**Hand-over after the customer visit: VTOL fixed-wing unmanned aircraft**

The customer watches pipelines and borders from places without a runway. They need an unmanned aircraft that takes off and lands vertically, then cruises on its wings. Their crews have petrol at hand but no mains.

What they need:
- Payload of 3.3 kg: their own camera unit, hung under the belly on four M3 fixings at 100 × 50 mm.
- Cruise at 50 knots or more. They hope for an eight-hour watch; under an hour is no use to them.
- Two minutes of hover per flight, take-off and landing together.
- Empty and dry, 30 kg, so that two people can lift it.
- Ready to fly, it stands in a shelter bay 2.7 m long, 2.4 m wide and 1.25 m high. For the road, hand tools must bring it down to pass a 0.8 m door.
- It rolls and steers on firm ground.
- Turns and gusts to 2 g, landings to 3 g.
- From −20 °C to 35 °C, in full sun and showers.
- The crew must be able to stop every rotor and any engine, from the ground station and at the aircraft, even if the autopilot has failed. Nothing may restart by itself.
- Batteries, fuel and electronics must be reachable in the field.

Volume is 20 aircraft a year. Price matters moderately: this is a middle-priced working tool, neither a hobby kit nor a defence programme.

The maker is a small aircraft firm with machine, sheet-metal, wood and plastics shops and its own printers. Outside suppliers cover casting, moulding, forging, gears, springs, heat treatment, plating and electronics. Nobody in the firm or its supply chain lays up fibre laminate.

## Design

**What has to be lifted**

I start with mass, because hover punishes it. I set take-off at 42 kg, or 412 N, so four rotors carry 103 N each. An 18 inch propeller sweeps 0.164 m². Ideal hover power is 103^1.5 / √(2 × 1.225 × 0.164) = 1.65 kW, so I expect about 2.5 kW at each shaft. At 52 V, with losses and equipment, the aircraft draws about 215 A. I choose motors meant to reach 160 N each, which is 640 / 412 = 1.55 times the weight.

Cruise should take about 2.7 kW. An hour on batteries alone would need 2.7 kWh, and lithium packs of 518 Wh in 3.2 kg make that 17 kg. A 3.5 kW two-stroke generator set with rectifier and ignition weighs 4.1 kg and burns roughly 0.9 kg per kWh, so the hour costs 6.5 kg. The generator wins, with two 10 Ah packs in series for hover. The rectifier supplies up to 65 A, the packs 150 A, and 10 Ah lasts four minutes. I count on three.

**Two wings, four short booms**

A tail-sitter would stand about 2.4 m tall in a 1.25 m bay. Fixed lift rotors plus a cruise motor would drag four stopped 457 mm propellers through the air. So the same four rotors lift and propel, and each one tilts.

They need a long base fore and aft. With a single wing amidships, each boom would reach 925 mm and see 160 N × 0.925 m = 148 N m. I put a canard in front and the wing behind, both with a 260 mm chord, and hang a 307 mm boom under each panel. From pivot to nearest saddle is 254 mm, so the moment is 41 N m. The 50 × 1.2 tube has a modulus of 2,190 mm³ and sees 19 MPa, perhaps three times that beside the dowel hole. The tube is wide because the speed controller lies inside and sheds its heat into the wall.

The price is a loaded canard. With the centre of gravity at x = 1183 it carries 45% of the weight, 187 N. At 60 knots that is a lift coefficient of 1.1 in free air, close to stall. I therefore cruise on the front rotors, whose wash should bring it to about 0.9.

**Tilting a rotor without loading its servo**

The motor sits in a milled cradle on an 8 mm pin between two 608 bearings. Thrust passes through the pin, so the drive feels mainly the head's weight, 0.4 N m, and the side force on the propeller in transition. At a tenth of full thrust that is 16 N × 0.131 m = 2.1 N m. A standard-case servo through a 20:48 spur pair gives 5.7 N m rated and 11.4 N m peak. At peak the tooth force is 11.4 / 0.024 = 475 N and the root stress about 475 / (6 × 1 × 0.32) = 247 MPa, so both gears are hobbed and case-hardened. A pin in a slot stops the head just past 100°, and a sensor reads the pin directly. The rear units are the front ones turned over: they push from below in hover, and no part is new.

Each surface has one servo and a parallelogram link. An elevon needs about 584 Pa × 0.68 × 0.048² × 0.5 = 0.5 N m; the servo is rated at 1.1.

**Skins that grow more than their spars**

Without laminate, I compare formed plastic with metal skins. Double-curved aluminium wants press tools, which 20 aircraft a year won't repay. ASA stands sunlight and vacuum-forms over cheap moulds. The fuselage is two 2 mm halves with 1.5° of draft; wing, canard and fin skins are 1.2 mm.

ASA moves about 0.07 mm per metre and kelvin more than aluminium. From the boom rib to the outermost elevon hinge, 685 mm, a drop of 40 K shifts the skin 2 mm. So only hardpoints and boom ribs are bonded to the main spars, and the other ribs slide on them. Elevators and elevons have 1 mm of play at each side of their hinge ribs.

A 25.4 mm square joiner with 2 mm walls carries the wing. At 2 g one side makes 2 × 112 N × 0.54 m = 121 N m; over 1,355 mm³ that is 89 MPa, against a yield of 276.

**A beam with a hole in its top**

In hover the fuselage is the only beam between front and rear rotors, and the 500 mm main hatch opens it where it bends, by an estimated 106 N m. A 3 mm ASA deck bonded under the sills closes most of the tube again and roofs the tank bay. Hatches and doors are screwed all round to bonded rims, so they carry shear too.

Most frames and all the stringers are laser-cut birch plywood with notches that locate one another. Plates that take screws or heat are laser-cut aluminium. Nylon powder printing makes the doors, rims, tail frame, fin ribs and control sections, whose curves and inner ribs would each need a mould. The tank is rotomoulded HDPE.

**Wheels**

The nose wheel carries 155 / 1181 = 13.1% of the weight; each main wheel has 180 N. The main legs are rolled 7075 leaves 8 mm thick. At 3 g, 540 N × 0.291 m = 157 N m at the outer screws, over 574 mm³, gives 274 MPa against about 500.

**Power, stop and heat**

Packs and generator have separate fuses and meet ahead of two 500 A contactors in series. With a single one, welded contacts would keep the rotors live, and if two channels shared it, one stuck on would defeat the ground station's stop key. So each contactor has a channel to itself, with its own supply, fuse, lead and radio output, and the ignition needs both. The second contactor and the longer plate under it cost 0.5 kg, which I take from the petrol. Before each flight the crew opens each contactor alone from the ground station, since a sound one would hide a welded one. The stop key opens both, and so does the arming plug in the right flank. A start button must be pressed before anything returns. The autopilot has no part in it.

Leads run along the longerons, through the ribs and inside the booms. The motor leads hang in a 120 mm loop, of which full tilt takes up 100. The engine's fan draws through louvres and blows out through a duct with 7 mm of clearance to the door. Motors, servos, propellers, generator set and all electronics but the servo board are bought.

**Putting it together**

The engine goes on the firewall first, then tank, trays, decks and frames, then keels, joiners, sill deck and cables. The shells close over all of it. Each panel slides onto its joiner, its plug mates as it goes home, and one M5 screw holds it. The packs lift out through the main hatch; two doors on the right reach electronics and engine.

**Check**

- Payload 3.3 kg on 100 × 50: met; the fixings follow the belly's slope of 9.5°, and no power or data lead runs to the camera yet. I'll ask the customer for its voltage and plug.
- Cruise 50 knots: 60 calculated; to be tested.
- One hour: about 1.3 h from 3.2 kg of petrol; to be tested. Eight hours: missed. It would need some 19 kg of fuel. I'll ask the customer whether 1.3 h will do.
- Two minutes of hover: three calculated; to be tested.
- No mains: in cruise the generator has 3.5 − 2.7 = 0.8 kW to spare and recharges the packs at up to 10 A, so a minute of hover, 2.5 Ah, takes a quarter of an hour; to be tested. Missed below 0 °C: lithium packs mustn't be charged there, and the rectifier cuts off only above 45 °C. It needs a lower limit too, and the packs a way to stay warm; neither is in the model yet.
- Empty mass 30 kg: missed, at about 35.5 kg (33.2 of pieces, 2 of harness, 0.3 of adhesive). That is the cost of plastic skins, and it takes fuel away. I'll also ask whether two people may lift that, or 32 kg with the packs out.
- Shelter bay: met, at 2.41 × 2.17 × 1.10 m over fin and antennas.
- 0.8 m door: met, at 0.71 m over the wheel bolts.
- Rolling and steering: met, with ±25° at the nose wheel.
- 2 g: turns missed at 60 knots with the rotors level, since the canard would need a lift coefficient of 2 × 0.9 = 1.8 and the wing 2 × 225 N / (584 Pa × 0.55 m²) = 1.4, and I can count on neither. The autopilot must tilt both pairs up in such turns, by angles still to be worked out. In gusts the joiner holds by calculation.
- 3 g landings: main legs hold by calculation; the nose leg is still to be worked out, with the drag at touchdown; shell buckling and bonds to be tested.
- Temperature and showers: missed below 0 °C, until the packs can be kept warm for charging; the rest is to be tested. The engine door is vented, so its bay relies on two drains.
- Independent stop without restart: to be tested. Either contactor alone stops the rotors and the engine. The price is that one dead radio stops them in flight too. In cruise the aircraft then glides, steered on its backup battery. Without the front rotors' wash the canard is close to stall at 60 knots, so it must glide at 70, or 36 m/s, where its lift coefficient is 0.8. At 60 knots the drag is at most 2.7 kW / 31 m/s = 87 N, and four stopped propellers add some 40 N; at 70 that makes at most 127 × (36 / 31)² = 171 N. So it sinks at 36 × 171 / 412 = 15 m/s and covers 33, which is 2.2 times its height, or 1.5 times against a wind of 10 m/s. Every route therefore keeps open ground, clear of people, within 1.3 times the height; the glide is to be tested.
- Field access: met with hex keys, though a speed controller is reached only by taking its boom off.
- Price: not costed; that must be done before ordering moulds.

Three more weak spots remain. The canard has little lift in hand, so slower flight needs the front rotors tilted up to share the load, and steep turns need all four. The tilt has no brake and relies on its servo. Losing one rotor in hover loses the aircraft. Either failure, or a dead radio in hover, drops 42 kg. So the autopilot keeps hover and transition below 30 m and to winds up to 10 m/s, hovers no faster than 5 m/s, and in hover and transition cuts every rotor when the bank passes 60°. In cruise it doesn't, since a level 2 g turn banks just as far. A fall from 30 m lasts √(2 × 30 / 9.81) = 2.5 s, and three rotors at full thrust can add 480 N / 42 kg × 0.5 s = 6 m/s before the cut. With that half second it makes (5 + 10 + 6) × 3 = 63 m in hover and (31 + 10 + 6) × 3 = 141 m at 60 knots. The crew clears the ground of people for 70 m all round, and for 150 m ahead along the path of each transition. If the autopilot itself has failed, only their stop key ends the thrust, and these distances may not be enough. I must work them out for that case, from the crew's reaction time, before release.

**Next**

The tilt angles for 2 g turns and the packs' lower charging limit and warming are still missing, and the model that follows doesn't have them.

1. Test the stop circuit, with each contactor held shut in turn, and the glide; release waits for both.
2. Work out the 2 g turns and fly them; release waits for this too.
3. Get the customer's three answers before ordering moulds.

design.py (build123d, millimetres) builds the pieces and their assembly, and ends with product, the parts list, where each made piece names the folder of its shop programs. Its other words: bodies: what moves as one, the first standing still; joins: how the copies of a body hold; joints: a tree, each at 0 in the pose drawn; loops: pins that close a linkage; couples: gears, screws, belts and cables; cables: drawn only; order: each copy with the way it comes from, and how far; show: about six seconds of the product at work; carries: the load of its use; yearly: how many are made in a year; spec: the ratings, loads, sizes and flows of such a product; drives: what moves each axis; tools: tool points with their payload; balances: it walks, flies, swims or balances. Part 1 of 6:

FILE: design.py
"""X runs aft from the nose, z up from the runway."""
import math
from bisect import bisect
from functools import cache

from build123d import *


LOW = (Align.CENTER, Align.CENTER, Align.MIN)
HIGH = (Align.CENTER, Align.CENTER, Align.MAX)
UP, DOWN, FORE, AFT, LEFT, RIGHT = (0, 0, 1), (0, 0, -1), (-1, 0, 0), (1, 0, 0), (0, -1, 0), (0, 1, 0)
SIDES = (-1, 1)
BOND, SEAM = 0.1, 0.08  # a glue line, and each side's share of that between two formed halves
SEAT_GRIP, DOWEL_GRIP, PLUG_GRIP = 0.01, 0.02, 0.08  # interference of a bearing in aluminium (M7), of a dowel, and of a plug's ribs
GROMMET_WALL, GROMMET_LIP = 1.5, 1.2
CLEAR = {3: 3.4, 4: 4.5, 5: 5.5, 6: 6.6, 8: 8.4}  # clearance holes, ISO 273
PITCH = {3: 0.5, 4: 0.7, 5: 0.8, 6: 1.0, 8: 1.25}

# Fuselage: x, half width, belly, back
HULL = [(0, 0, 364, 364), (17, 14, 344, 391), (66, 28, 329, 424), (136, 41, 318, 463), (205, 51, 312, 494), (309, 64, 308, 535), (448, 81, 309, 580),
        (587, 93, 313, 619), (774, 100, 325, 659), (900, 100, 336, 673), (1075, 98, 355, 683), (1286, 91, 391, 686), (1430, 83, 416, 686),
        (1570, 72, 445, 684), (1712, 58, 480, 680), (1800, 48, 511, 676), (1900, 35, 562, 668), (1967, 24, 601, 661), (2025, 11, 631, 654), (2040, 0, 643, 643)]
HULL_LENGTH, HULL_FULLNESS, HULL_DRAFT, HULL_WALL = HULL[-1][0], 2.7, 1.5, 2
HATCHES = {"nose": ((104, 415), 20.5, 392), "main": ((772, 622), 2.4, 500)}  # front end of the sill, its slope, its length
HATCH_CORNER, HATCH_GAP, HATCH_SCREW = 20, 1.0, 11
SILL_SCREWS = {"nose": 2, "main": 3}  # small white ones along each sill of a hatch

# Lands: a rim bonded inside each opening, on which hatch or door is screwed, and a sunk ledge for its foam seal
LAND, LAND_BOND, LAND_SEAT, LAND_END, LAND_JOINT = 2.4, 10, 10, 7, 0.45  # thickness; width under the skin, under the cover, and more at a hatch's ends; where a hatch's two lands meet
LEDGE, SEAL, SEAL_GAP, SEAL_PLAY = 2, (6, 3), 2, 0.25  # the seal's width and free thickness, and what is left of that under the cover
EDGE_SCREW, INSERTS, INSERT_SINK, BOSS_HOLE, BOSS_DEPTH = 5.5, {3: 5, 4: 6}, 2.6, 9, 10.5  # inserts' lengths by thread; depths from the outside of the skin

# Doors, on the right side: corners, and the number of screws along the edge that follows each
DOORS = {"equipment": ([(556, 388), (850, 388), (850, 588), (556, 578)], (3, 2, 3, 2)),
         "engine": ([(1326, 466), (1652, 490), (1652, 610), (1580, 664), (1400, 664), (1326, 606)], (4, 2, 1, 2, 1, 2))}
DOOR_CORNER, DOOR_GAP, DOOR_JOINTS = 16, 0.6, {"equipment": 505, "engine": 550}  # the heights at which their lands are parted
LOUVRE, LOUVRE_PITCH, LOUVRES, LOUVRE_AT = (90, 11), 17, 8, (1432, 497)  # the engine's air inlet, from its lowest slot
ARMING_PLUG, START_BUTTON, FUEL_VALVE, TANK_VENT = (1325, 638), (1354, 661), (1190, 565), (1140, 455)  # in the right flank; the plug is 0.6 m from the nearest blade
DRAIN_Y, DRAIN_D, NOSE_DRAIN, BAY_VENTS = 10, 6, 330, ((1250, 608), (1266, 608))  # air passes through the tank bay from its vents to its drains
VANE, PROBE = (156, 406), (1345, -25)

# Frames and stringers
PLY, RING, PLY_SLOT = 6, 22, 4.4  # the laser cuts no narrower slot in the frames; fuel-proof adhesive fills the rest
NOSE_FRAME, CANARD_FRAME, BATTERY_FRAME, TANK_FRAME, GEAR_FRAME, FIREWALL, WING_FRAME, TAIL_FRAME, LAST_FORMER = 135, 500, 870, 1024, 1294, 1376, 1670, 1850, 1935
PLATE, THICK = 3, 6  # aluminium sheet
KEEL_DEPTH, SPINE_DEPTH, LONGERON_DEPTH, TOOTH = 15, 12, 12, (12, 5)
LONGERON_START, LONGERON_SLOPE = 445, 6.5
WIREWAY_IN, WIREWAY_UP, WIREWAY_PITCH, LEAD_IN = 9.5, 14, 7, 5  # power leads lie above the longerons: in the frames, and between them
SIGNAL_Y, SIGNAL_Z, SIGNAL_SLOT = 28, {GEAR_FRAME: 658, FIREWALL: 658, WING_FRAME: 656}, (24, 12)
FRAME_THICK = {BATTERY_FRAME: PLY, TANK_FRAME: PLY, GEAR_FRAME: PLY, FIREWALL: PLATE}
WIREWAY_SLOT = 3 * WIREWAY_PITCH + 10, 10
NOSE_DECK_Z, RAIL_Z, POWER_Z, AVIONICS_Z, TONGUE, DECK_HALF = 374, 388, 500, 553, 24, 62
SILL_DECK, SILL_DECK_START, SILL_WAYS, SILL_WAY_HALF, TANK_PORT = 3, 700, ((660, 856), (878, 926)), 54, 70  # its openings over the avionics, the packs' plugs and the tank's cap
AVIONICS_ENDS, DECK_POSTS = (558, 846), [(628, -57), (628, 57), (836, 0)]
PAYLOAD_X, PAYLOAD_Z, PAYLOAD_SLOPE, PAYLOAD_HOLES, PAYLOAD_POST, PAYLOAD_PORT = 1194, 394, 9.5, (100, 50), 20, 12  # under the centre of gravity
RAIL_Y, RAIL_TABS, CHEEK_PLATE_Y, CONTACTOR_PLATE = 35, (580, 765), 18, (508, 792, 43)  # the plate's ends and half width

# Equipment: length, width, height, and where each stands
RADIO, REGULATOR, FUSE_BLOCK, MONITOR, STOP_RECEIVER = (62, 40, 16), (60, 40, 20), (100, 50, 24), (56, 22, 14), (46, 26, 12)
FUSE, GENERATOR_FUSE, CURRENT_SENSOR, SENSOR_EYE = (120, 42, 40), (76, 30, 28), (36, 16, 34), (22, 14)  # holders for a MEGA and a MIDI link; the eye's height and bore
IGNITION, PACK_SOCKET, LINK_BASE = (52, 20, 28), (32, 30, 18), (16, 16, 14)
RECTIFIER, RECTIFIER_FEET, RECTIFIER_FOOT, HEAT_SINK, RECTIFIER_FAN = (84, 60, 18), (60, 44), 6, (52, 12, 1.2), 18  # the sink's height, fins and their thickness; a 60 mm fan
EAR = 3  # the thickness of a unit's two screw ears
CONTACTOR_D, CONTACTOR_H, CONTACTOR_FEET = 58, 72, 68
FUSE_AT, GENERATOR_FUSE_AT, CONTACTOR_X, SENSOR_X, FUSE_BLOCK_X = (716, 20), (716, -22), 600, 784, 668
SECOND_CONTACTOR_X, CONTACTOR_TURN = 539, 45  # in series with the first; both are turned, so that their feet pass each other
SOCKET_AT, SOCKET_POLES, PACK_PLUG, MONITOR_Z, STOP_RECEIVER_X = (35, 535), 8, 32, 571, 1225  # sockets (y, z) and monitor are on the battery frame
LINK_X, LINK_DIPOLE = 410, (9, 150)
RADIO_AT, REGULATOR_AT, BACKUP_AT, BOARD_AT, PILOT_AT = (600, -32), (596, 32), (809, 42), (707, 0), (809, -28)
PILOT, BACKUP, FOAM = (70, 44, 22), (70, 34, 24), 5
BOARD, BOARD_HOLES, BOARD_THICK, STANDOFF = (128, 104), (118, 94), 1.6, 8
HEADERS = {"front left": (-38, -42), "front right": (-38, 42), "rear left": (38, -42), "rear right": (38, 42), "rudder": (9, -44), "steering": (-11, -44),
           "first coil": (-22, 44), "second coil": (-12, 44), "arming": (3, 44), "ignition": (18, 44), "link": (-56, -24), "stop receiver": (22, -43),
           "regulator": (-56, 18), "backup": (55, 25), "autopilot": (56, -17)}
PACK, PACK_X, TRAY_Z = (76, 52, 195), 976, 451  # the packs stand on end under the main hatch
PACK_PLAY, PACK_STOP = (1, 3), 7  # room round the packs, and the width of the frames that guide them
STRAP_WIDTH, STRAP_THICK = 25, 1.5
BAR_X, BAR, BAR_LEVEL, BAR_WALL, BAR_EARS, DISC_SPRING = 780, (14, 112, 6), 8, 3, 50, (6.4, 14, 1.5)
# The minus bar's studs: y, and the ring terminals on each from the bar up: mm2, and whether the lead leaves aft (1) or forward (-1)
STUDS = {"left": (-46, [(10, 1), (10, -1)]), "inner": (-22, [(10, 1), (2.5, -1)]), "source": (4, [(25, -1)]), "right": (46, [(10, 1), (10, -1)])}
RINGS, PALM = {25: (14, 34, 9, 13), 10: (11, 26, 6.8, 9), 2.5: (11, 22, 4.5, 7)}, 2  # ring terminals by mm2: palm, length, tube, barrel
TANK, TANK_WALL, TANK_CORNER, TANK_DRAFT, TANK_START = (245, 150, 165), 3, 30, 2, 28
TANK_NECK, NECK_D, NECK_H, NECK_FLARE, NECK_BORE, TANK_STRAPS = 105, 40, 16, 4, 25, (42, 155)
FLOOR_Z, FLOOR_SLOPE, FLOOR_HALF, FLOOR_THICK = 388, 6, 46, 4
BEARERS, BEARER_HORN, BEARER_PLAY, BEARER_TABS = (109, 229), 24, 0.5, (-24, 24)  # along the floor
CRANK_Z, MOUNT_SQUARE, BUFFER_D, BUFFER_H = 508, 84, 25, 20
GENERATOR_X = FIREWALL + PLATE + BUFFER_H
GENERATOR_D, GENERATOR_FLANGE, FAN, CRANKCASE = 100, 8, (60, 86, 108), (96, 162, 68)  # from the generator's flange: start, end, diameter
CYLINDER_X, CYLINDER_TOP, EXHAUST_Z, SILENCER_AT, SILENCER = 128, 104, 46, (201, 32), (50, 68)
PLUG_Z, PLUG_LEAN, PLUG_CAP = 96, 55, (18, 56)  # the spark plug points at the door
CARBURETTOR_Y, CARBURETTOR = 36, (32, 20, 30)
COWL_HALF, COWL_WALL, COWL_GAP, COWL_SPIGOT = 46, 1, 12, (12, 3.5)
DUCT_D, DUCT_WALL, DUCT_LENGTH, DUCT_GAP = 70, 1.5, 30, 7  # the duct moves with the engine on its buffers, clear of the door
RECTIFIER_Z, IGNITION_Z, GROMMET_D = 598, 640, 14  # the rectifier stands behind the firewall, in the air that comes in by the louvres
FIREWALL_WAYS, SUPPLY_WAY, HOSE_WAY = {"generator": (0, CRANK_Z), "rectifier": (0, 582), "fuel": (64, 492)}, (0, 610), (20, 615)  # the last is in the gear frame

# Wing and canard: one flat-bottomed section, as tangent arcs from its nose
CHORD, NOSE_Z, SKIN, TAIL = 260, 17, 1.2, 1.6
UPPER = [(0, NOSE_Z), (2, 23), (17, 35), (65, 44), (175, 28), (CHORD, TAIL)]
LOWER = [(CHORD, 0), (40, 0), (17, 2.5), (3, 10), (0, NOSE_Z)]
PARTING = math.degrees(math.atan2(NOSE_Z - TAIL / 2, CHORD))
HALF_SPAN, TIP_FIN_THICK, TIP_FIN_EDGE = 1065, 3, 1
PANELS = {"canard": dict(x=486, z=325, root=85, tip=560, start=170, sections=2, clamps=(46, 136), hole=111, plate=(38, 158)),
          "wing": dict(x=1645, z=617, root=68, tip=HALF_SPAN - TIP_FIN_THICK, start=366, sections=4, clamps=(139, 229), hole=164, plate=(54, 237))}
RIB, RIB_END, MID_RIB, ROOT_GAP = 4, 238, 178, 1.5
HARDPOINT, HARDPOINT_HALF, CABLE_HOLE = 4, 44, 24
CONNECTOR_NOSE, CONNECTOR_HOOD, BOOM_SOCKET, SOCKET_TOP, HOLDER_WALL = (18, 18), (24, 24, 13), (20, 22, 24), 21, 3  # it mates as the boom is laid in its saddles
SPAR, SPAR_WALL, JOINER, JOINER_WALL, JOINER_HALF = 28, 1.1, 25.4, 2, 300
HARDPOINT_Z = SKIN + BOND
SPAR_X, SPAR_Z = 70, HARDPOINT_Z + HARDPOINT + SPAR / 2
REAR_SPAR, TUBE_WALL, REAR_SPAR_X, REAR_SPAR_Z, PANEL_SCREW_Y = 10, 1, 186, 12.5, 280
ROOT_PLUG_AT, ROOT_PLUG, ROOT_NOSE, ROOT_SOCKET = (128, 16), (50, 18, 10), (44, 14, 8), (50, 20, 42.5)  # it mates as the panel slides home
SPAR_NOSE, LEAD_X, LEAD_Z = (7, 5, 12), 160, 17  # a stub's lead-in: length, tip, shank
RIB_SLOTS = {"Large rib grommet": ((114, 19), (28, 20)), "Small rib grommet": ((LEAD_X, 15.5), (24, 14))}  # middle and size
HINGE_X, HINGE_Z, CUTOUT_X, SECTION, HORN_SECTION, TORQUE_TUBE = 212, 9, 202, 170, 1, 6
CONTROL_GAP, CONTROL_WALL, CONTROL_PLAY, THROW, RUDDER_THROW = 1.5, 1.0, 1.0, 25, 20
TUBE_SETBACK = {"canard": 0, "wing": 1.5}  # the elevon's tube ends clear of the boom rib, so that it floats as the skins shrink in the cold
WEB, WEB_X, BRACKET_X, GLUE_PORT, GLUE_POCKET = 1.5, CUTOUT_X - 2.5, 168, 2.5, (7, 30)
TIP_SCREWS, TIP_SCREW_Z, TIP_WASHER = (78, 145), 17, (5.3, 15, 1.2)
TIP_FIN = [(-2, 19), (160, 187), (328, 187), (263, 11), (335, -164), (163, -161)]
TIP_ANTENNA_X, CLIP_GRIP, CLIP_TOP = 215, 12, 5

# Servo linkage: a parallelogram, the same at all six places
LINK, ARM, HORN, BALL_WIDTH, LINK_EYE = 85, 26, 3, 8, 21
SERVO_Z, SERVO_EARS = 15, 15.5  # the axis above a panel's underside; from the ears to the middle of the arm
SERVO_CASE, SERVO_AXIS, SERVO_HOLES = (40.4, 20, 36.7), 10.1, (49.5, 10)  # standard servo case
SERVO_X = HINGE_X - math.sqrt(LINK ** 2 - (SERVO_Z - HINGE_Z) ** 2)
SERVO_MIDDLE = SERVO_AXIS - SERVO_CASE[0] / 2
COVER, COVER_THICK, COVER_CORNER, COVER_GAP, COVER_TAB, COVER_SCREW = (66, 104), 1.5, 6, 0.6, (24, 14), 47.5  # the opening through which a servo is changed
FIN_COVER_DEPTH, FIN_COVER_TILT = 12.85, (1.16, 1.5)

# Booms and tilt units: x aft from the pivot of a front unit
BOOM_Y, BOOM_D, BOOM_WALL, BOOM_LENGTH, BOOM_DROP = 315, 50, 1.2, 307, 29.5  # the drop is from the hardpoint
CLAMP, CLAMP_BOLTS, CLAMP_HALF, CLAMP_BAND, CLAMP_EAR = 12, 29.5, 34, 5, (-17, 10.5)  # the screws pull nearly in line with the band
SADDLE_FOOT, SADDLE_BOLTS, SADDLE_FLOOR, SADDLE_SINK, SADDLE_DOWEL = 12, 22, 6, 8, (4, 8)
PIVOTS, TILT = {"canard": 278, "wing": 2128}, 100
FLANGE_X, FLANGE, FLANGE_SIZE, SPIGOT = 46, 10, (60, 56), 21
BOOM_X = FLANGE_X + FLANGE
BOOM_SCREW_X, BOOM_HOLE_X = BOOM_X + 11, BOOM_X + BOOM_LENGTH - 44
ESC_X, ESC_LENGTH, ESC_FLAT, ESC_SCREWS = 150, 80, 15, (15, 65)  # the speed controller lies in the boom, which is its heat sink
CHEEK, CHEEK_R, CHEEK_SCREWS, CHEEK_IN = 8, 22.5, 16, FLANGE_SIZE[0] / 2
MODULE, PINION_TEETH, SECTOR_TEETH, GEAR_WIDTH, GEAR_Y, BACKLASH = 1, 20, 48, 6, 22.5, 0.08
SPLINE, SPLINE_LENGTH, SPLINE_PLAY = (25, 5.9, 5.4), 4.5, 0.03  # the standard servo spline 25T: teeth, and diameters over tips and roots
PINION_X = MODULE * (PINION_TEETH + SECTOR_TEETH) / 2
TILT_EARS_Y, TILT_SEAT, TILT_WINDOW, EAR_SLOT, WIRE_NOTCH = 10.5, (-17.5, 21.5, 12), -1, 14.5, (-8.5, -14.5, 4.7)  # the tilt servo has the standard case too
SERVO_POST, POST_SCREWS = (8, 16), 4
PIN_D, SHIM, SHIM_PLAY, STOP_R, STOP_PIN, STOP_OVER, SENSOR_SCREWS, SENSOR_TURN = 8, 1.5, 0.1, 16, 4, 2, 16, 35
PIN_HALF, PIN_BORE = CHEEK_IN + 7, PIN_D + 0.03
CRADLE_FACE, CRADLE_HALF, CRADLE_HUB, CRADLE_WEB, CRADLE_FLARE, SECTOR_SCREWS = 20, 19, 9, 5, (9, 15.5), (-13, 8.5)
MOTOR_D, MOTOR_LENGTH, MOTOR_PCD, SHAFT_D, SHAFT_END = 62, 48, 30, 8, 53  # base and bell have 4 x M4 on a 30 circle
ADAPTER_FOOT, ADAPTER_HUB, ADAPTER_BODY, ADAPTER_FLANGE, PROP_SEAT, ADAPTER_END = (38, 3), (16, 8), 10, 26, 105, 130  # foot and hub: diameter and height
PROP_HUB, PROP_BORE, PROP_PINS, PROP_PITCH = 12, 8, 10, 305  # 18 x 12 inch
BLADE = [(10, 18, 9), (35, 26, 6), (70, 38, 4.5), (110, 39, 3.6), (150, 33, 2.8), (190, 24, 2), (216, 14, 1.3), (228.5, 4, 0.8)]  # radius, chord, thickness

# Fin and rudder: from the foot of the hinge line
FIN_AT, FIN_HEIGHT, FIN_ROOT_NOSE, FIN_TIP_NOSE, HINGE_TIP, FIN_ROOT_SLOPE, HINGE_GAP = (2060, 0, 655), 417, -290, 125, 285, 4.9, 5
FIN_ROOT, FIN_TIP = [(0, 0), (3.5, 5), (45, 14), (284, 14.2)], [(0, 0), (2.2, 3.1), (20, 6.8), (154, 6)]
HINGE_SWEEP = math.degrees(math.atan2(HINGE_TIP, FIN_HEIGHT))
RUDDER_HEEL, RUDDER_TOE, RUDDER_WEDGE, RUDDER_SKIN, POST = (171, -4), (350, 414), 4.85, 1, 6
FIN_SPARS, FIN_SPAR_SWEEP, FIN_SPAR_D, FIN_SPAR_WALL, FIN_SPAR_FOOT = (-199, -96), 40, 10, 1.5, -52
FIN_GROWTH, FIN_STUB, FIN_WEB_X = 2.5, 20, -17  # the spars end so far under the tip rib, and slide on its stubs; the webs lie ahead of the hinge
FIN_RIB, RUDDER_TIP_RIB, LOWER_LUG, RUDDER_HORN, UPPER_LUG, END_PLAY = 8, 12, 34, 164, 440, 0.5  # along the hinge
ANTENNA_X, ANTENNA_PLATE, ANTENNA_SCREWS = 138, (124, 276), (188, 222)

# Landing gear
GEAR_X, GEAR_Z, GEAR_PLATE, GEAR_HALF, LEG_SCREWS = 1338, 432, 8, 58, ((-20, 14), (20, 14), (-20, 44), (20, 44))
LEG, LEG_WIDTH, LEG_FLAT, LEG_RADII, LEG_SLOPE, LEG_Y, LEG_TAPER = 8, (67, 48), 58, (100, 292), 48, 316, 395
WHEELS = {"main": dict(d=115, wide=30, hub=62, axle=8, bearing=(8, 22, 7), web=8, holes=14), "nose": dict(d=92, wide=24, hub=52, axle=6, bearing=(6, 19, 6), web=7, holes=11)}
STRUT_X, STRUT_D, STRUT_WALL, STRUT_FOOT, NOSE_AXLE_X, STEERING = 110, 12, 2.5, 109, 157, 25
STRUT_BORE = STRUT_D + 0.03
KNUCKLE_H, KNUCKLE_BAR, FORK_SCREWS, FORK_X = 30, (83, 97), (116, 132), 90
FORK_HALF = WHEELS["nose"]["web"] * 1.5 + WHEELS["nose"]["bearing"][2]
BLOCK_Z, BLOCK_HALF, BLOCK_SCREWS, BUSH, COLLAR, COLLAR_D, TILLER = (343, 385), 14, (9, (349, 366)), (14, 9, 20, 1), 8, 22, 8
TILLER_Z, COLLAR_Z = BLOCK_Z[1] + BUSH[3], BLOCK_Z[0] - BUSH[3] - 0.2 - COLLAR
STEERING_STOP, STEERING_PIN_X, STEERING_PIN_SINK, TILLER_HORN = STEERING + 2, 18, 12, (20, 7)


def sin(degrees):
    return math.sin(math.radians(degrees))


def cos(degrees):
    return math.cos(math.radians(degrees))


def tan(degrees):
    return math.tan(math.radians(degrees))


def spread(a, b, n):
    return [a + (b - a) * k / (n - 1) for k in range(n)]


def facing(point, z, x=None):
    """A place whose z axis points that way."""
    return Plane(point, x_dir=x, z_dir=z).location


def across(y, thick):
    """The place of a flat piece that is drawn in side view, centred on y."""
    return facing((0, y + thick / 2, 0), LEFT, AFT)


def seen(place, *point):
    """Where a point of that place lies."""
    return (place * Pos(*point)).position


def turned(place, way):
    return seen(place, *way) - place.position


def flat(sketch, thick):
    with BuildPart() as plate:
        extrude(sketch, thick, dir=UP)
    return plate.part


def bore(point, way, d, depth):
    """A hole's room, from a point along a way."""
    return Solid.make_cylinder(d / 2, depth, Plane(point, z_dir=way))


def tube(d, wall, length, *holes):
    with BuildPart() as stock:
        with BuildSketch():
            Circle(d / 2)
            if wall:
                Circle(d / 2 - wall, mode=Mode.SUBTRACT)
        extrude(amount=length)
        for hole in holes:
            add(bore(*hole), mode=Mode.SUBTRACT)
    return stock.part


def revolved(*profile):
    """A round piece about z, from its half section (r, z)."""
    with BuildPart() as piece:
        with BuildSketch(Plane.XZ):
            with BuildLine():
                Polyline(*profile, close=True)
            make_face()
        revolve(axis=Axis.Z)
    return piece.part


# ---------------------------------------------------------------- fuselage skin

def hull_angle(x):
    """Stations counted by this angle crowd at both ends, which rounds them."""
    return math.acos(max(-1, min(1, 1 - 2 * x / HULL_LENGTH)))


HULL_KNOTS = [hull_angle(row[0]) for row in HULL]
HULL_RATES = [[(v - u) / (t - s) for u, v in zip(a[1:], b[1:])] for a, b, s, t in zip(HULL, HULL[1:], HULL_KNOTS, HULL_KNOTS[1:])]
HULL_SLOPES = [HULL_RATES[0], *([2 * p * q / (p + q) if p * q > 0 else 0 for p, q in zip(a, b)] for a, b in zip(HULL_RATES, HULL_RATES[1:])), HULL_RATES[-1]]


@cache
def hull_lines(x, wall=0):
    """Half width, belly and back at x, that far inside the skin."""
    if wall:
        near = [(hull_lines(x + wall * sin(a)), wall * cos(a)) for a in range(-88, 89, 8)]
        return min(r[0] - d for r, d in near), max(r[1] + d for r, d in near), min(r[2] - d for r, d in near)
    k = min(bisect(HULL_KNOTS, hull_angle(x)), len(HULL) - 1) - 1
    h = HULL_KNOTS[k + 1] - HULL_KNOTS[k]
    t = (hull_angle(x) - HULL_KNOTS[k]) / h
    return [(1 + 2 * t) * (1 - t) ** 2 * u + t * (1 - t) ** 2 * h * p + t * t * (3 - 2 * t) * v + t * t * (t - 1) * h * q
            for u, v, p, q in zip(HULL[k][1:], HULL[k + 1][1:], HULL_SLOPES[k], HULL_SLOPES[k + 1])]


def hull_section(half, belly, back, count=13):
    """Points (y, z) of the right half of a section, from the back down to the belly."""
    points = []
    for a in spread(0, 180, count):
        r = (abs(cos(a)) ** HULL_FULLNESS + abs(sin(a)) ** HULL_FULLNESS) ** (-1 / HULL_FULLNESS)
        y = half * r * sin(a)
        points.append((y, (belly + back) / 2 + ((back - belly) / 2 - tan(HULL_DRAFT) * y) * r * cos(a)))
    return points


def hull_z(x, y, way, wall=0):
    """Height of the back (way 1) or the belly (-1) at y."""
    half, belly, back = hull_lines(x, wall)
    return (belly + back) / 2 + way * ((back - belly) / 2 - tan(HULL_DRAFT) * abs(y)) * max(1 - abs(y / half) ** HULL_FULLNESS, 0) ** (1 / HULL_FULLNESS)


def hull_y(x, z, wall=0):
    """Half width at height z."""
    half, belly, back = hull_lines(x, wall)
    y = 0
    for _ in range(4):
        y = half * max(1 - abs((z - (belly + back) / 2) / ((back - belly) / 2 - tan(HULL_DRAFT) * y)) ** HULL_FULLNESS, 0) ** (1 / HULL_FULLNESS)
    return y


def on_hull(point):
    """A place on the skin, its z axis pointing out."""
    def swell(p):
        half, belly, back = hull_lines(p.X)
        return abs(p.Y / half) ** HULL_FULLNESS + abs((2 * p.Z - belly - back) / (back - belly)) ** HULL_FULLNESS
    point = Vector(point)
    out = Vector(*(swell(point + way) - swell(point - way) for way in map(Vector, (AFT, RIGHT, UP)))).normalized()
    return facing(point, out, Vector(AFT) - out * out.X)


@cache
def hull_half(wall=0):
    """The right half of the fuselage as one solid, that far inside the skin."""
    first, sections = hull_angle(wall + 0.3), []
    for a in spread(first, math.pi - first, 45):
        x = HULL_LENGTH * (1 - math.cos(a)) / 2
        points = [Vector(x, y, z) for y, z in hull_section(*hull_lines(x, wall))]
        ways = [Vector(0, way, -tan(HULL_DRAFT)) * points[1].Y for way in (1, -1)]
        side = Edge.make_spline(points, ways, parameters=list(range(len(points))), scale=False)
        sections.append(Wire([side, Edge.make_line(points[-1], points[0])]))
    return Solid.make_loft(sections)


@cache
def hull_shell():
    """The right half hollowed: the two lofts, closed by the rim that lies between them."""
    skins, rims = [], []
    for wall in (0, HULL_WALL):
        *skin, rim = sorted(hull_half(wall).faces(), key=lambda face: -face.center().Y if face.area > 100 else -HULL_LENGTH)
        skins += skin
        rims.append(rim.outer_wire())
    return Solid(Shell([*skins, Face(rims[0], rims[1:])])).fix()


def hatch_place(name):
    (x, z), slope, _ = HATCHES[name]
    return Pos(x, 0, z) * Rot(0, -slope, 0)


def hatch_outline(name, inset=0):
    """A hatch's opening in side view, that far inside its edge. A land is wider at the ends, for the large screws."""
    (x, z), slope, length = HATCHES[name]
    ends = inset + LAND_END * (inset > 0)
    with BuildSketch() as outline:
        with Locations(Pos(x, z) * Rot(0, 0, slope) * Pos(ends, inset)):
            RectangleRounded(length - 2 * ends, 100, HATCH_CORNER - inset, align=(Align.MIN, Align.MIN))
    return outline.sketch


def on_skin(point, way, side=1):
    """Where a ray leaves the right half, z pointing out; or that place on the left (-1), or on the seam (0)."""
    at, out = hull_half().find_intersection_points(Axis(point, way))[-1]
    at, out = (Vector(v.X, side * v.Y, v.Z) for v in (at, out))
    return facing(at + out * 0.06, out)


@cache
def cover_screws(name):
    """The screws of a hatch or a door: the thread, and where the head bears."""
    if name in HATCHES:
        length, sill = HATCHES[name][2], hatch_place(name)
        ends = [(4, on_skin(seen(sill, u, 0.05, 0), turned(sill, UP), 0)) for u in (HATCH_SCREW, length - HATCH_SCREW)]
        return ends + [(3, on_skin(seen(sill, u, 1, EDGE_SCREW), RIGHT, side)) for u in spread(0, length, SILL_SCREWS[name] + 2)[1:-1] for side in SIDES]
    corners, screws = [Vector(x, 1, z) for x, z in DOORS[name][0]], []
    for a, b, count in zip(corners, [*corners[1:], corners[0]], DOORS[name][1]):
        inward = (b - a).normalized().cross(Vector(RIGHT))
        screws += [(3, on_skin(a + (b - a) * (k + 0.5) / count + inward * EDGE_SCREW, RIGHT)) for k in range(count)]
    return screws


def cover_holes(name, frame=Location()):
    return [(seen(frame * place, 0, 0, 1), turned(frame * place, DOWN), CLEAR[d], 6) for d, place in cover_screws(name)]


def spar_ways(panel):
    """Where the joiner and the rear spar of a panel cross the fuselage, in side view."""
    p = PANELS[panel]
    return (p["x"] + SPAR_X, p["z"] + SPAR_Z), (p["x"] + REAR_SPAR_X, p["z"] + REAR_SPAR_Z)


def shell_notches():
    """The openings that run into the seam, in side view."""
    with BuildSketch() as notches:
        add([hatch_outline(name) for name in HATCHES])
        with Locations((GEAR_X, GEAR_Z + GEAR_PLATE / 2)):
            RectangleRounded(FIREWALL - GEAR_FRAME - PLY, 80, 10.5, align=(Align.CENTER, Align.MAX))
        with Locations((STRUT_X, hull_z(STRUT_X, 0, -1) - 8)):
            Circle(14)
        with Locations(Pos(FIN_AT[0] + FIN_SPARS[0] - 8, FIN_AT[2] + 12) * Rot(0, 0, -6.5)):  # under the fin
            RectangleRounded(FIN_SPARS[1] - FIN_SPARS[0] + 32, 30, 10.5, align=(Align.MIN, Align.MIN))
    return notches.sketch


def door_outline(name, inset=0):
    with BuildSketch() as outline:
        Polygon(*DOORS[name][0], align=None)
        if inset:
            offset(amount=-inset, kind=Kind.INTERSECTION)
        fillet(outline.vertices(), max(DOOR_CORNER - inset, 4))
    return outline.sketch


def door_names(side):
    return list(DOORS) if side > 0 else []


def engine_vents():
    """The engine's fan draws its air in at the front of the door, and blows it out through the duct at the rear."""
    with BuildSketch() as vents:
        with Locations(*[(LOUVRE_AT[0], LOUVRE_AT[1] + k * LOUVRE_PITCH) for k in range(LOUVRES)]):
            SlotOverall(*LOUVRE)
        with Locations((GENERATOR_X + SILENCER_AT[0], CRANK_Z + SILENCER_AT[1])):
            Circle(DUCT_D / 2 + DUCT_GAP)
    return vents.sketch


def door(name):
    with BuildPart() as flap:
        add(hull_shell())
        extrude(Plane.XZ * door_outline(name, DOOR_GAP), 120, both=True, mode=Mode.INTERSECT)
        if name == "engine":
            extrude(Plane.XZ * engine_vents(), 120, both=True, mode=Mode.SUBTRACT)
        add([bore(*hole) for hole in cover_holes(name)], mode=Mode.SUBTRACT)
    return flap.part


def make_equipment_door():
    return door("equipment")


def make_engine_door():
    return door("engine")


def shell_windows():
    """The openings for spars and sockets in a shell's flank, in side view."""
    with BuildSketch() as windows:
        for panel, p in PANELS.items():
            joiner, rear = spar_ways(panel)
            with Locations(joiner):
                RectangleRounded(JOINER + 5, JOINER + 5, 4.5)
            with Locations(rear):
                RectangleRounded(REAR_SPAR + 8, REAR_SPAR + 4, 4.5)
            with Locations((p["x"] + ROOT_PLUG_AT[0], p["z"] + ROOT_PLUG_AT[1])):
                RectangleRounded(ROOT_SOCKET[0] + 8, ROOT_SOCKET[1] + 5, 4.5)
    return windows.sketch


VANE_PLACE = on_hull((VANE[0], -hull_y(*VANE), VANE[1]))
PROBE_PLACE = on_hull((*PROBE, hull_z(*PROBE, 1)))
ARMING_PLACE, START_PLACE, VALVE_PLACE, VENT_PLACE, *BAY_VENT_PLACES = (on_hull((x, hull_y(x, z), z)) for x, z in (ARMING_PLUG, START_BUTTON, FUEL_VALVE, TANK_VENT, *BAY_VENTS))
PAYLOAD = Pos(PAYLOAD_X, 0, PAYLOAD_Z) * Rot(0, -PAYLOAD_SLOPE, 0)
PAYLOAD_TAPS = [(x * PAYLOAD_HOLES[0] / 2, y * PAYLOAD_HOLES[1] / 2, 3) for x in SIDES for y in SIDES]


def shell_holes(side):
    """For what stands in the skin; then, in the belly, a drain at the lowest point of each bay and the ports of the payload's posts."""
    right = [(ARMING_PLACE, 16), (START_PLACE, 12), (VALVE_PLACE, 12), (VENT_PLACE, 6), *[(place, DRAIN_D) for place in BAY_VENT_PLACES]]
    fittings, lowest = right if side > 0 else [(VANE_PLACE, 8), (PROBE_PLACE, 8)], [x + PLY + DRAIN_D for x in (CANARD_FRAME, BATTERY_FRAME, TANK_FRAME)]
    drains = [(on_hull((x, side * DRAIN_Y, hull_z(x, DRAIN_Y, -1))), DRAIN_D) for x in (NOSE_DRAIN, *lowest, FIREWALL + PLATE + DRAIN_D)]
    ports = [(seen(PAYLOAD, x, y, -PAYLOAD_POST - 3), turned(PAYLOAD, UP), PAYLOAD_PORT, 11) for x, y, _ in PAYLOAD_TAPS if y * side > 0]
    return [(seen(place, 0, 0, 1), turned(place, DOWN), d, 6) for place, d in fittings + drains] + ports


def fuselage_shell(side):
    with BuildPart() as shell:
        add(hull_shell() if side > 0 else hull_shell().mirror(Plane.XZ))
        split(bisect_by=Plane.XZ.offset(-side * SEAM), keep=Keep.BOTTOM if side > 0 else Keep.TOP)
        extrude(Plane.XZ * (shell_notches() + shell_windows() + [door_outline(name) for name in door_names(side)]), 120, both=True, mode=Mode.SUBTRACT)
        add([bore(*hole) for hole in shell_holes(side)], mode=Mode.SUBTRACT)
    return shell.part


def make_left_shell():
    return fuselage_shell(-1)


def make_right_shell():
    return fuselage_shell(1)


def hatch_plan(name):
    """A hatch from above: its corners follow the rounded ends of the opening."""
    length, place = HATCHES[name][2], hatch_place(name)

    def corner(end, way):
        points = []
        for a in (15, 50, 80):
            u = end + way * (HATCH_GAP + HATCH_CORNER * (1 - sin(a)))
            p = seen(place, u, 0, HATCH_CORNER * (1 - cos(a)) + HATCH_GAP)
            points.append((u, hull_y(p.X, p.Z, HULL_WALL)))
        return points
    with BuildSketch() as plan:
        with BuildLine():
            fore, aft = corner(0, 1), corner(length, -1)
            tips = [JernArc(arc @ 0, -(arc % 0), 12, 60 * way) @ 1 for arc, way in ((ThreePointArc(*fore), 1), (ThreePointArc(*aft), -1))]
            Polyline(tips[0], (tips[0].X + 8, 100), (tips[1].X - 8, 100), tips[1])
            Polyline(fore[2], (fore[2][0], 0), (aft[2][0], 0), aft[2])
        make_face()
        mirror(about=Plane.XZ)
    return plan.sketch


def hatch_holes(name):
    return cover_holes(name, hatch_place(name).inverse())


def hatch(name):
    with BuildPart() as lid:
        add(hull_shell().transform_shape(Matrix(hatch_place(name).inverse().wrapped.Transformation())))
        extrude(Plane.XY.offset(HATCH_GAP / 2) * hatch_plan(name), 100, dir=UP, mode=Mode.INTERSECT)
        mirror(about=Plane.XZ)
        add([bore(*hole) for hole in hatch_holes(name)], mode=Mode.SUBTRACT)
    return lid.part


def make_nose_hatch():
    return hatch("nose")


def make_main_hatch():
    return hatch("main")


SEAL_INSET = LAND_SEAT + SEAL_PLAY
LEDGE_INSET, LEDGE_DEPTH = SEAL_INSET + SEAL[0] + SEAL_PLAY, HULL_WALL + SEAL_GAP


def rim(name, insets, depths):
    """The right half of a band round an opening: between two insets from its edge, and two depths under the outside of the skin."""
    outline = hatch_outline if name in HATCHES else door_outline
    with BuildPart() as band:
        add(hull_half(depths[0]))
        extrude(Plane.XZ * (outline(name, insets[0]) - outline(name, insets[1])), 120, both=True, mode=Mode.INTERSECT)
        add(hull_half(depths[1]), mode=Mode.SUBTRACT)
    return band.part


@cache
def land(name):
    """The engine's door is vented, and so has no ledge. The inserts' holes are blind."""
    with BuildPart() as frame_:
        add(rim(name, (-LAND_BOND, LAND_SEAT), (HULL_WALL + BOND, HULL_WALL + BOND + LAND)))
        if name != "engine":
            add(rim(name, (LAND_SEAT - 3, LEDGE_INSET), (LEDGE_DEPTH, LEDGE_DEPTH + LEDGE)))
        if name in HATCHES:
            mirror(about=Plane.XZ)
        add([bore(seen(place, 0, 0, -BOSS_DEPTH), turned(place, UP), d + 5, BOSS_DEPTH - HULL_WALL - LAND / 2) for d, place in cover_screws(name)])
        add([bore(place.position, turned(place, DOWN), d + 1, BOSS_HOLE) for d, place in cover_screws(name)], mode=Mode.SUBTRACT)
    return frame_.part


def land_parts(name):
    """A land is parted for the printer: its pieces, each with the planes over which it lies. The firewall stands between those of the engine's door."""
    def parting(point, way, gap=BOND):
        return [Plane(Vector(point) + Vector(way) * side * gap / 2, z_dir=Vector(way) * side) for side in SIDES]
    if name in HATCHES:
        front, rear = parting(seen(hatch_place(name), LAND_JOINT * HATCHES[name][2], 0, 0), AFT)
        return {"front": [front], "rear": [rear]}
    (lower, upper), (front, rear) = parting((0, 0, DOOR_JOINTS[name]), UP), parting((FIREWALL + PLATE / 2, 0, 0), AFT, PLATE + 2 * BOND)
    return {"lower": [lower], "upper": [upper]} if name == "equipment" else {"front": [front], "lower": [rear, lower], "upper": [rear, upper]}


def land_piece(name, part):
    with BuildPart() as piece:
        add(land(name))
        for plane in land_parts(name)[part]:
            split(bisect_by=plane)
    return piece.part


def make_nose_hatch_front_land():
    return land_piece("nose", "front")


def make_nose_hatch_rear_land():
    return land_piece("nose", "rear")


def make_main_hatch_front_land():
    return land_piece("main", "front")


def make_main_hatch_rear_land():
    return land_piece("main", "rear")


def make_equipment_door_lower_land():
    return land_piece("equipment", "lower")


def make_equipment_door_upper_land():
    return land_piece("equipment", "upper")


def make_engine_door_front_land():
    return land_piece("engine", "front")


def make_engine_door_lower_land():
    return land_piece("engine", "lower")


def make_engine_door_upper_land():
    return land_piece("engine", "upper")


def seal(name):
    """At its free thickness: the cover squeezes it by a third."""
    with BuildPart() as foam:
        add(rim(name, (SEAL_INSET, SEAL_INSET + SEAL[0]), (LEDGE_DEPTH - SEAL[1], LEDGE_DEPTH)))
        if name in HATCHES:
            mirror(about=Plane.XZ)
    return foam.part


# ---------------------------------------------------------------- frames, stringers and decks

INSIDE = HULL_WALL + 0.15


def frame_outline(x, thick, inset=0):
    """The largest flat plate that fits the fuselage between x and x + thick, seen from the tail."""
    a, b = hull_lines(x, INSIDE), hull_lines(x + thick, INSIDE)
    points = hull_section(min(a[0], b[0]) - inset, max(a[1], b[1]) + inset, min(a[2], b[2]) - inset, 25)
    with BuildSketch() as outline:
        with BuildLine():
            for side in SIDES:
                Spline([(side * y, z) for y, z in points])
        make_face()
    return outline.sketch


def frame_window(x, low, high, inset=RING):
    with BuildSketch() as window:
        add(frame_outline(x, PLY, inset))
        with Locations((0, (low + high) / 2)):
            Rectangle(300, high - low, mode=Mode.INTERSECT)
    return window.sketch


def keel_z(x):
    return hull_z(x, PLY / 2, -1, INSIDE)


def spine_z(x):
    return hull_z(x, PLY / 2, 1, INSIDE)


def longeron_z(x):
    return LONGERON_START + (x - CANARD_FRAME) * tan(LONGERON_SLOPE)


def longeron_y(x):
    return min(hull_y(x, longeron_z(x) + way * PLY / 2, INSIDE) for way in SIDES)


def wireway(x, side, tier, inset=WIREWAY_IN):
    """Where a power lead lies along the wall."""
    return x, side * (longeron_y(x) - inset), longeron_z(x) + WIREWAY_UP + WIREWAY_PITCH * tier


def under_land(name, x, depth=0):
    """The height of a hatch land's lower edge, less a glue line and that depth."""
    (start, z), slope, _ = HATCHES[name]
    return z + (x - start) * tan(slope) - (LAND_BOND + BOND + depth) / cos(slope)


def frame(x, thick, *windows, top=0, longerons=True, wires=()):
    """A frame's outline with its notches for keel, spine and longerons, and its ways for leads. Under a hatch it ends at the height top."""
    faces, slot = (x, x + thick), PLY + 2 * BOND
    with BuildSketch() as sketch:
        add(frame_outline(x, thick))
        add(list(windows), mode=Mode.SUBTRACT)
        with Locations((0, max(map(keel_z, faces)) + KEEL_DEPTH + BOND)):
            Rectangle(slot, 40, align=(Align.CENTER, Align.MAX), mode=Mode.SUBTRACT)
        if top:
            add(patch((-120, top, 120, top + 100)), mode=Mode.SUBTRACT)
        else:
            with Locations((0, min(map(spine_z, faces)) - SPINE_DEPTH - BOND)):
                Rectangle(slot, 40, align=(Align.CENTER, Align.MIN), mode=Mode.SUBTRACT)
        for side in SIDES:
            if longerons:
                with Locations((side * (min(map(longeron_y, faces)) - LONGERON_DEPTH - BOND + 20), longeron_z(x + thick / 2))):
                    Rectangle(40, slot + thick * tan(LONGERON_SLOPE), mode=Mode.SUBTRACT)
            if side in wires:
                with Locations(wireway(x + thick / 2, side, 1.5)[1:]):
                    SlotOverall(*WIREWAY_SLOT, rotation=90, mode=Mode.SUBTRACT)
            if x in SIGNAL_Z:
                with Locations((side * SIGNAL_Y, SIGNAL_Z[x])):
                    SlotOverall(*SIGNAL_SLOT, mode=Mode.SUBTRACT)
    return sketch.sketch


def patch(*boxes, radius=0):
    """Rectangles, each from one corner to the other."""
    with BuildSketch() as sketch:
        for x0, y0, x1, y1 in boxes:
            with Locations(((x0 + x1) / 2, (y0 + y1) / 2)):
                RectangleRounded(abs(x1 - x0), abs(y1 - y0), radius) if radius else Rectangle(abs(x1 - x0), abs(y1 - y0))
    return sketch.sketch


def drilled(sketch, thick, *holes):
    """A flat piece with round holes (x, y, d)."""
    with BuildPart() as plate:
        extrude(sketch, thick, dir=UP)
        for x, y, d in holes:
            with Locations((x, y, 0)):
                Cylinder(d / 2, thick, align=LOW, mode=Mode.SUBTRACT)
    return plate.part


def ear_screw(size):
    """The thread of a unit's two screws."""
    return 5 if size == FUSE else 3


def ears(size):
    return [(way * (size[0] / 2 + ear_screw(size) + 2), 0, EAR) for way in SIDES]


def ear_holes(plate, *units):
    """The tapped holes that a plate needs for the units (size, place) on it."""
    return [(*tuple(seen(plate.inverse() * place, *ear))[:2], ear_screw(size)) for size, place in units for ear in ears(size)]


def station(x):
    return facing((x, 0, 0), AFT, RIGHT)


def floor_z(x):
    return FLOOR_Z + (x - TANK_FRAME) * tan(FLOOR_SLOPE)


RAIL_OUT = RAIL_Y + PLATE + BOND
RAIL_ENDS = (345, 365), (372, RAIL_Z)
GEAR_TABS = (-40, 40)
CHEEK_TABS, TAIL_TABS = ((500, 520), (630, 645)), ((586, 604), (616, 634))  # of the wing plates, in the wing frame and the tail frame
TAIL_WAY = 9, 654, 7  # for the leads of the fin: y, z, diameter
MOUNTS = [(y * MOUNT_SQUARE / 2, CRANK_Z + z * MOUNT_SQUARE / 2) for y in SIDES for z in SIDES]
BLOCK_HOLES = [(side * BLOCK_SCREWS[0], z) for side in SIDES for z in BLOCK_SCREWS[1]]
RECTIFIER_PLACE = facing((FIREWALL + PLATE, 0, RECTIFIER_Z), AFT, RIGHT)
RECTIFIER_SCREWS = [(x * RECTIFIER_FEET[0] / 2, y * RECTIFIER_FEET[1] / 2, 0) for x in SIDES for y in SIDES]
IGNITION_UNIT = IGNITION, facing((FIREWALL + PLATE, 0, IGNITION_Z), AFT, RIGHT)
FUSE_UNIT, GENERATOR_FUSE_UNIT = (FUSE, Pos(*FUSE_AT, RAIL_Z + PLATE)), (GENERATOR_FUSE, Pos(*GENERATOR_FUSE_AT, RAIL_Z + PLATE))
CONTACTOR_PLACES = [Pos(x, 0, RAIL_Z + PLATE) * Rot(0, 0, CONTACTOR_TURN) for x in (CONTACTOR_X, SECOND_CONTACTOR_X)]
CONTACTOR_SCREWS = [(*tuple(seen(place, way * CONTACTOR_FEET / 2, 0, 0))[:2], 5) for place in CONTACTOR_PLACES for way in SIDES]
SENSOR_UNIT = CURRENT_SENSOR, facing((SENSOR_X, FUSE_AT[1], POWER_Z), DOWN, RIGHT)
MONITOR_UNIT = MONITOR, facing((BATTERY_FRAME + PLY, 0, MONITOR_Z), AFT, UP)
FUSE_BLOCK_UNIT = FUSE_BLOCK, facing((FUSE_BLOCK_X, 0, POWER_Z + PLATE), UP, RIGHT)
PACK_SOCKET_UNITS = [(PACK_SOCKET, facing((BATTERY_FRAME + PLY, side * SOCKET_AT[0], SOCKET_AT[1]), AFT, RIGHT)) for side in SIDES]
BAR_HOLDER, BAR_PLACE = (BAR[0] + 2 * BAR_WALL, BAR[1] + 2 * BAR_WALL), Pos(BAR_X, 0, POWER_Z + PLATE)
BAR_SCREWS = [(x, side * BAR_EARS, z) for (x, _, z), sides in zip(ears(BAR_HOLDER), ([0], SIDES)) for side in sides]
LINK_UNIT = LINK_BASE, facing((LINK_X, 0, NOSE_DECK_Z + PLATE), UP, RIGHT)
RADIO_UNIT = RADIO, Pos(*RADIO_AT, AVIONICS_Z + PLATE)
REGULATOR_UNIT = REGULATOR, Pos(*REGULATOR_AT, AVIONICS_Z + PLATE)
BOARD_POSTS = [(x * BOARD_HOLES[0] / 2, y * BOARD_HOLES[1] / 2) for x in SIDES for y in SIDES]


def root_socket_unit(panel, side):
    p, y = PANELS[panel], {"canard": RAIL_Y, "wing": CHEEK_PLATE_Y}[panel] + PLATE
    return ROOT_SOCKET, facing((p["x"] + ROOT_PLUG_AT[0], side * y, p["z"] + ROOT_PLUG_AT[1]), (0, side, 0), AFT)


def floor_slot(x):
    return patch((-TONGUE - BOND, floor_z(x) - BOND, TONGUE + BOND, floor_z(x + PLY) + FLOOR_THICK + 2 * BOND))


def gear_slots():
    return patch(*[(y - 10 - BOND, GEAR_Z - BOND, y + 10 + BOND, GEAR_Z + GEAR_PLATE + BOND) for y in GEAR_TABS])


def make_nose_frame():
    window = patch((-31, NOSE_DECK_Z, 31, NOSE_DECK_Z + 34), radius=4)
    return drilled(frame(NOSE_FRAME, THICK, window, top=under_land("nose", NOSE_FRAME), longerons=False), THICK, *[(*at, CLEAR[4]) for at in BLOCK_HOLES])


def make_canard_frame():
    bands = (NOSE_DECK_Z, POWER_Z - 12), (POWER_Z, 565)
    ends = patch((-RAIL_OUT, RAIL_ENDS[0][0], RAIL_OUT, RAIL_ENDS[0][1] + BOND))
    return flat(frame(CANARD_FRAME, PLY, ends, *[frame_window(CANARD_FRAME, *band) for band in bands]), PLY)


BATTERY_FRAME_HOLES = [(y, z, CLEAR[d]) for y, z, d in ear_holes(station(BATTERY_FRAME), MONITOR_UNIT, *PACK_SOCKET_UNITS)]


def tongue_slot(z):
    return patch((-TONGUE - BOND, z, TONGUE + BOND, z + PLY_SLOT))

def make_battery_frame():
    """It carries the rails, the power deck and the battery tray, and on its rear face the packs' sockets and their monitor."""
    rails = patch(*[(side * (RAIL_OUT - PLY_SLOT), RAIL_ENDS[1][0], side * RAIL_OUT, RAIL_ENDS[1][1] + BOND) for side in SIDES])
    windows = [frame_window(BATTERY_FRAME, *band) for band in ((RAIL_Z + 10, TRAY_Z - 12), (TRAY_Z + 12, POWER_Z - 7))]
    windows.append(patch(*[(side * 18, 556, side * 68, 598) for side in SIDES], radius=8))
    outline = frame(BATTERY_FRAME, PLY, rails, tongue_slot(POWER_Z), tongue_slot(TRAY_Z), *windows, top=under_land("main", BATTERY_FRAME, SILL_DECK + BOND), wires=SIDES)
    return drilled(outline, PLY, (0, MONITOR_Z, GROMMET_D), *BATTERY_FRAME_HOLES)


def make_tank_frame():
    """This bulkhead, the gear frame and the sill deck are bonded all round, and shut the tank off from all that can spark."""
    return flat(frame(TANK_FRAME, PLY, tongue_slot(TRAY_Z), floor_slot(TANK_FRAME), top=under_land("main", TANK_FRAME, SILL_DECK + BOND), wires=SIDES), PLY)


def make_gear_frame():
    return drilled(frame(GEAR_FRAME, PLY, floor_slot(GEAR_FRAME), gear_slots(), wires=SIDES), PLY, (*HOSE_WAY, GROMMET_D))


FIREWALL_TAPS = ear_holes(station(FIREWALL), IGNITION_UNIT)


def make_firewall():
    with BuildSketch() as sketch:
        add(frame(FIREWALL, PLATE, gear_slots(), wires=SIDES[:1]))
        with Locations(SUPPLY_WAY):
            SlotOverall(*WIREWAY_SLOT, mode=Mode.SUBTRACT)
    ways, feet = [(*at, GROMMET_D) for at in FIREWALL_WAYS.values()], [(y, RECTIFIER_Z + z, CLEAR[4]) for y, z, _ in RECTIFIER_SCREWS]
    return drilled(sketch.sketch, PLATE, *ways, *feet, *[(*at, CLEAR[6]) for at in MOUNTS], *FIREWALL_TAPS)


def make_wing_frame():
    out = CHEEK_PLATE_Y + PLATE + BOND
    tabs = patch(*[(-out, low, out, high + BOND) for low, high in CHEEK_TABS])
    ways = [(side * TAIL_WAY[0], *TAIL_WAY[1:]) for side in SIDES]
    return drilled(frame(WING_FRAME, PLY, tabs, frame_window(WING_FRAME, 532, 618, 19), longerons=False), PLY, *ways)


def strip(edge, other, start, end, *teeth, notches=()):
    """A stringer between two curves along x."""
    xs = spread(start, end, 25)
    with BuildPart() as stringer:
        with BuildSketch():
            with BuildLine():
                a, b = Spline([edge(x) for x in xs]), Spline([other(x) for x in xs])
                Line(a @ 0, b @ 0)
                Line(a @ 1, b @ 1)
            make_face()
            if teeth:
                add(patch(*teeth))
            if notches:
                add(patch(*notches), mode=Mode.SUBTRACT)
        extrude(amount=PLY, dir=UP)
    return stringer.part


def teeth(edge, way, frames):
    """They stand up (1) or down from an edge, and hold each frame (x, thickness) at its station: ahead of it (-1) or behind."""
    faces = [(x + thick + BOND if side > 0 else x - BOND, side) for x, thick, sides in frames for side in sides]
    return [(x, edge(x) - way * TOOTH[1], x + side * TOOTH[0], edge(x) + way * TOOTH[1]) for x, side in faces]


def keel(start, end, *frames):
    top = lambda x: keel_z(x) + KEEL_DEPTH
    return strip(lambda x: (x, keel_z(x)), lambda x: (x, top(x)), start, end, *teeth(top, 1, frames))


def spine(start, end, *frames):
    under = lambda x: spine_z(x) - SPINE_DEPTH
    return strip(lambda x: (x, spine_z(x)), lambda x: (x, under(x)), start, end, *teeth(under, -1, frames))


REAR_STATIONS = (FIREWALL, PLATE, [1]), (WING_FRAME, PLY, SIDES)


def make_front_keel():
    return keel(NOSE_FRAME, GEAR_FRAME + PLY)


def make_rear_keel():
    return keel(FIREWALL, TAIL_FRAME, *REAR_STATIONS)


def beyond_land(name, way):
    """Where a spine ends, ahead of a hatch's land (-1) or behind it."""
    end = way * (LAND_BOND + 1) + HATCHES[name][2] * (way > 0)
    return way * max(way * seen(hatch_place(name), end, 0, high).X for high in (2 * LAND_BOND, 4 * LAND_BOND))


def make_front_spine():
    return spine(beyond_land("nose", 1), beyond_land("main", -1))


def make_rear_spine():
    return spine(beyond_land("main", 1), TAIL_FRAME, *REAR_STATIONS)


def make_longeron():
    along = lambda inset: lambda x: ((x - CANARD_FRAME) / cos(LONGERON_SLOPE), longeron_y(x) - inset)
    (front, _), (rear, _), *_ = DOORS["equipment"][0]
    crossings = [(x - way * (LAND_BOND + 1), x + way * (LEDGE_INSET + 1)) for x, way in ((front, 1), (rear, -1), (DOORS["engine"][0][0][0], 1))]  # of the doors' lands
    notches = [(along(0)(a)[0], min(map(longeron_y, (a, b))) - SEAL_GAP - LEDGE - BOND, along(0)(b)[0], 120) for a, b in crossings]
    return strip(along(0), along(LONGERON_DEPTH), CANARD_FRAME, FIREWALL + PLATE, notches=notches)


def spar_seats(panel):
    (x, z), rear = spar_ways(panel)
    half = JOINER / 2 + BOND
    return patch((x - half, z - half, x + half, z + half)), (*rear, REAR_SPAR + 0.3)


RAIL_TAPS, WING_PLATE_TAPS = (ear_holes(across(0, 0), root_socket_unit(panel, 1)) for panel in PANELS)
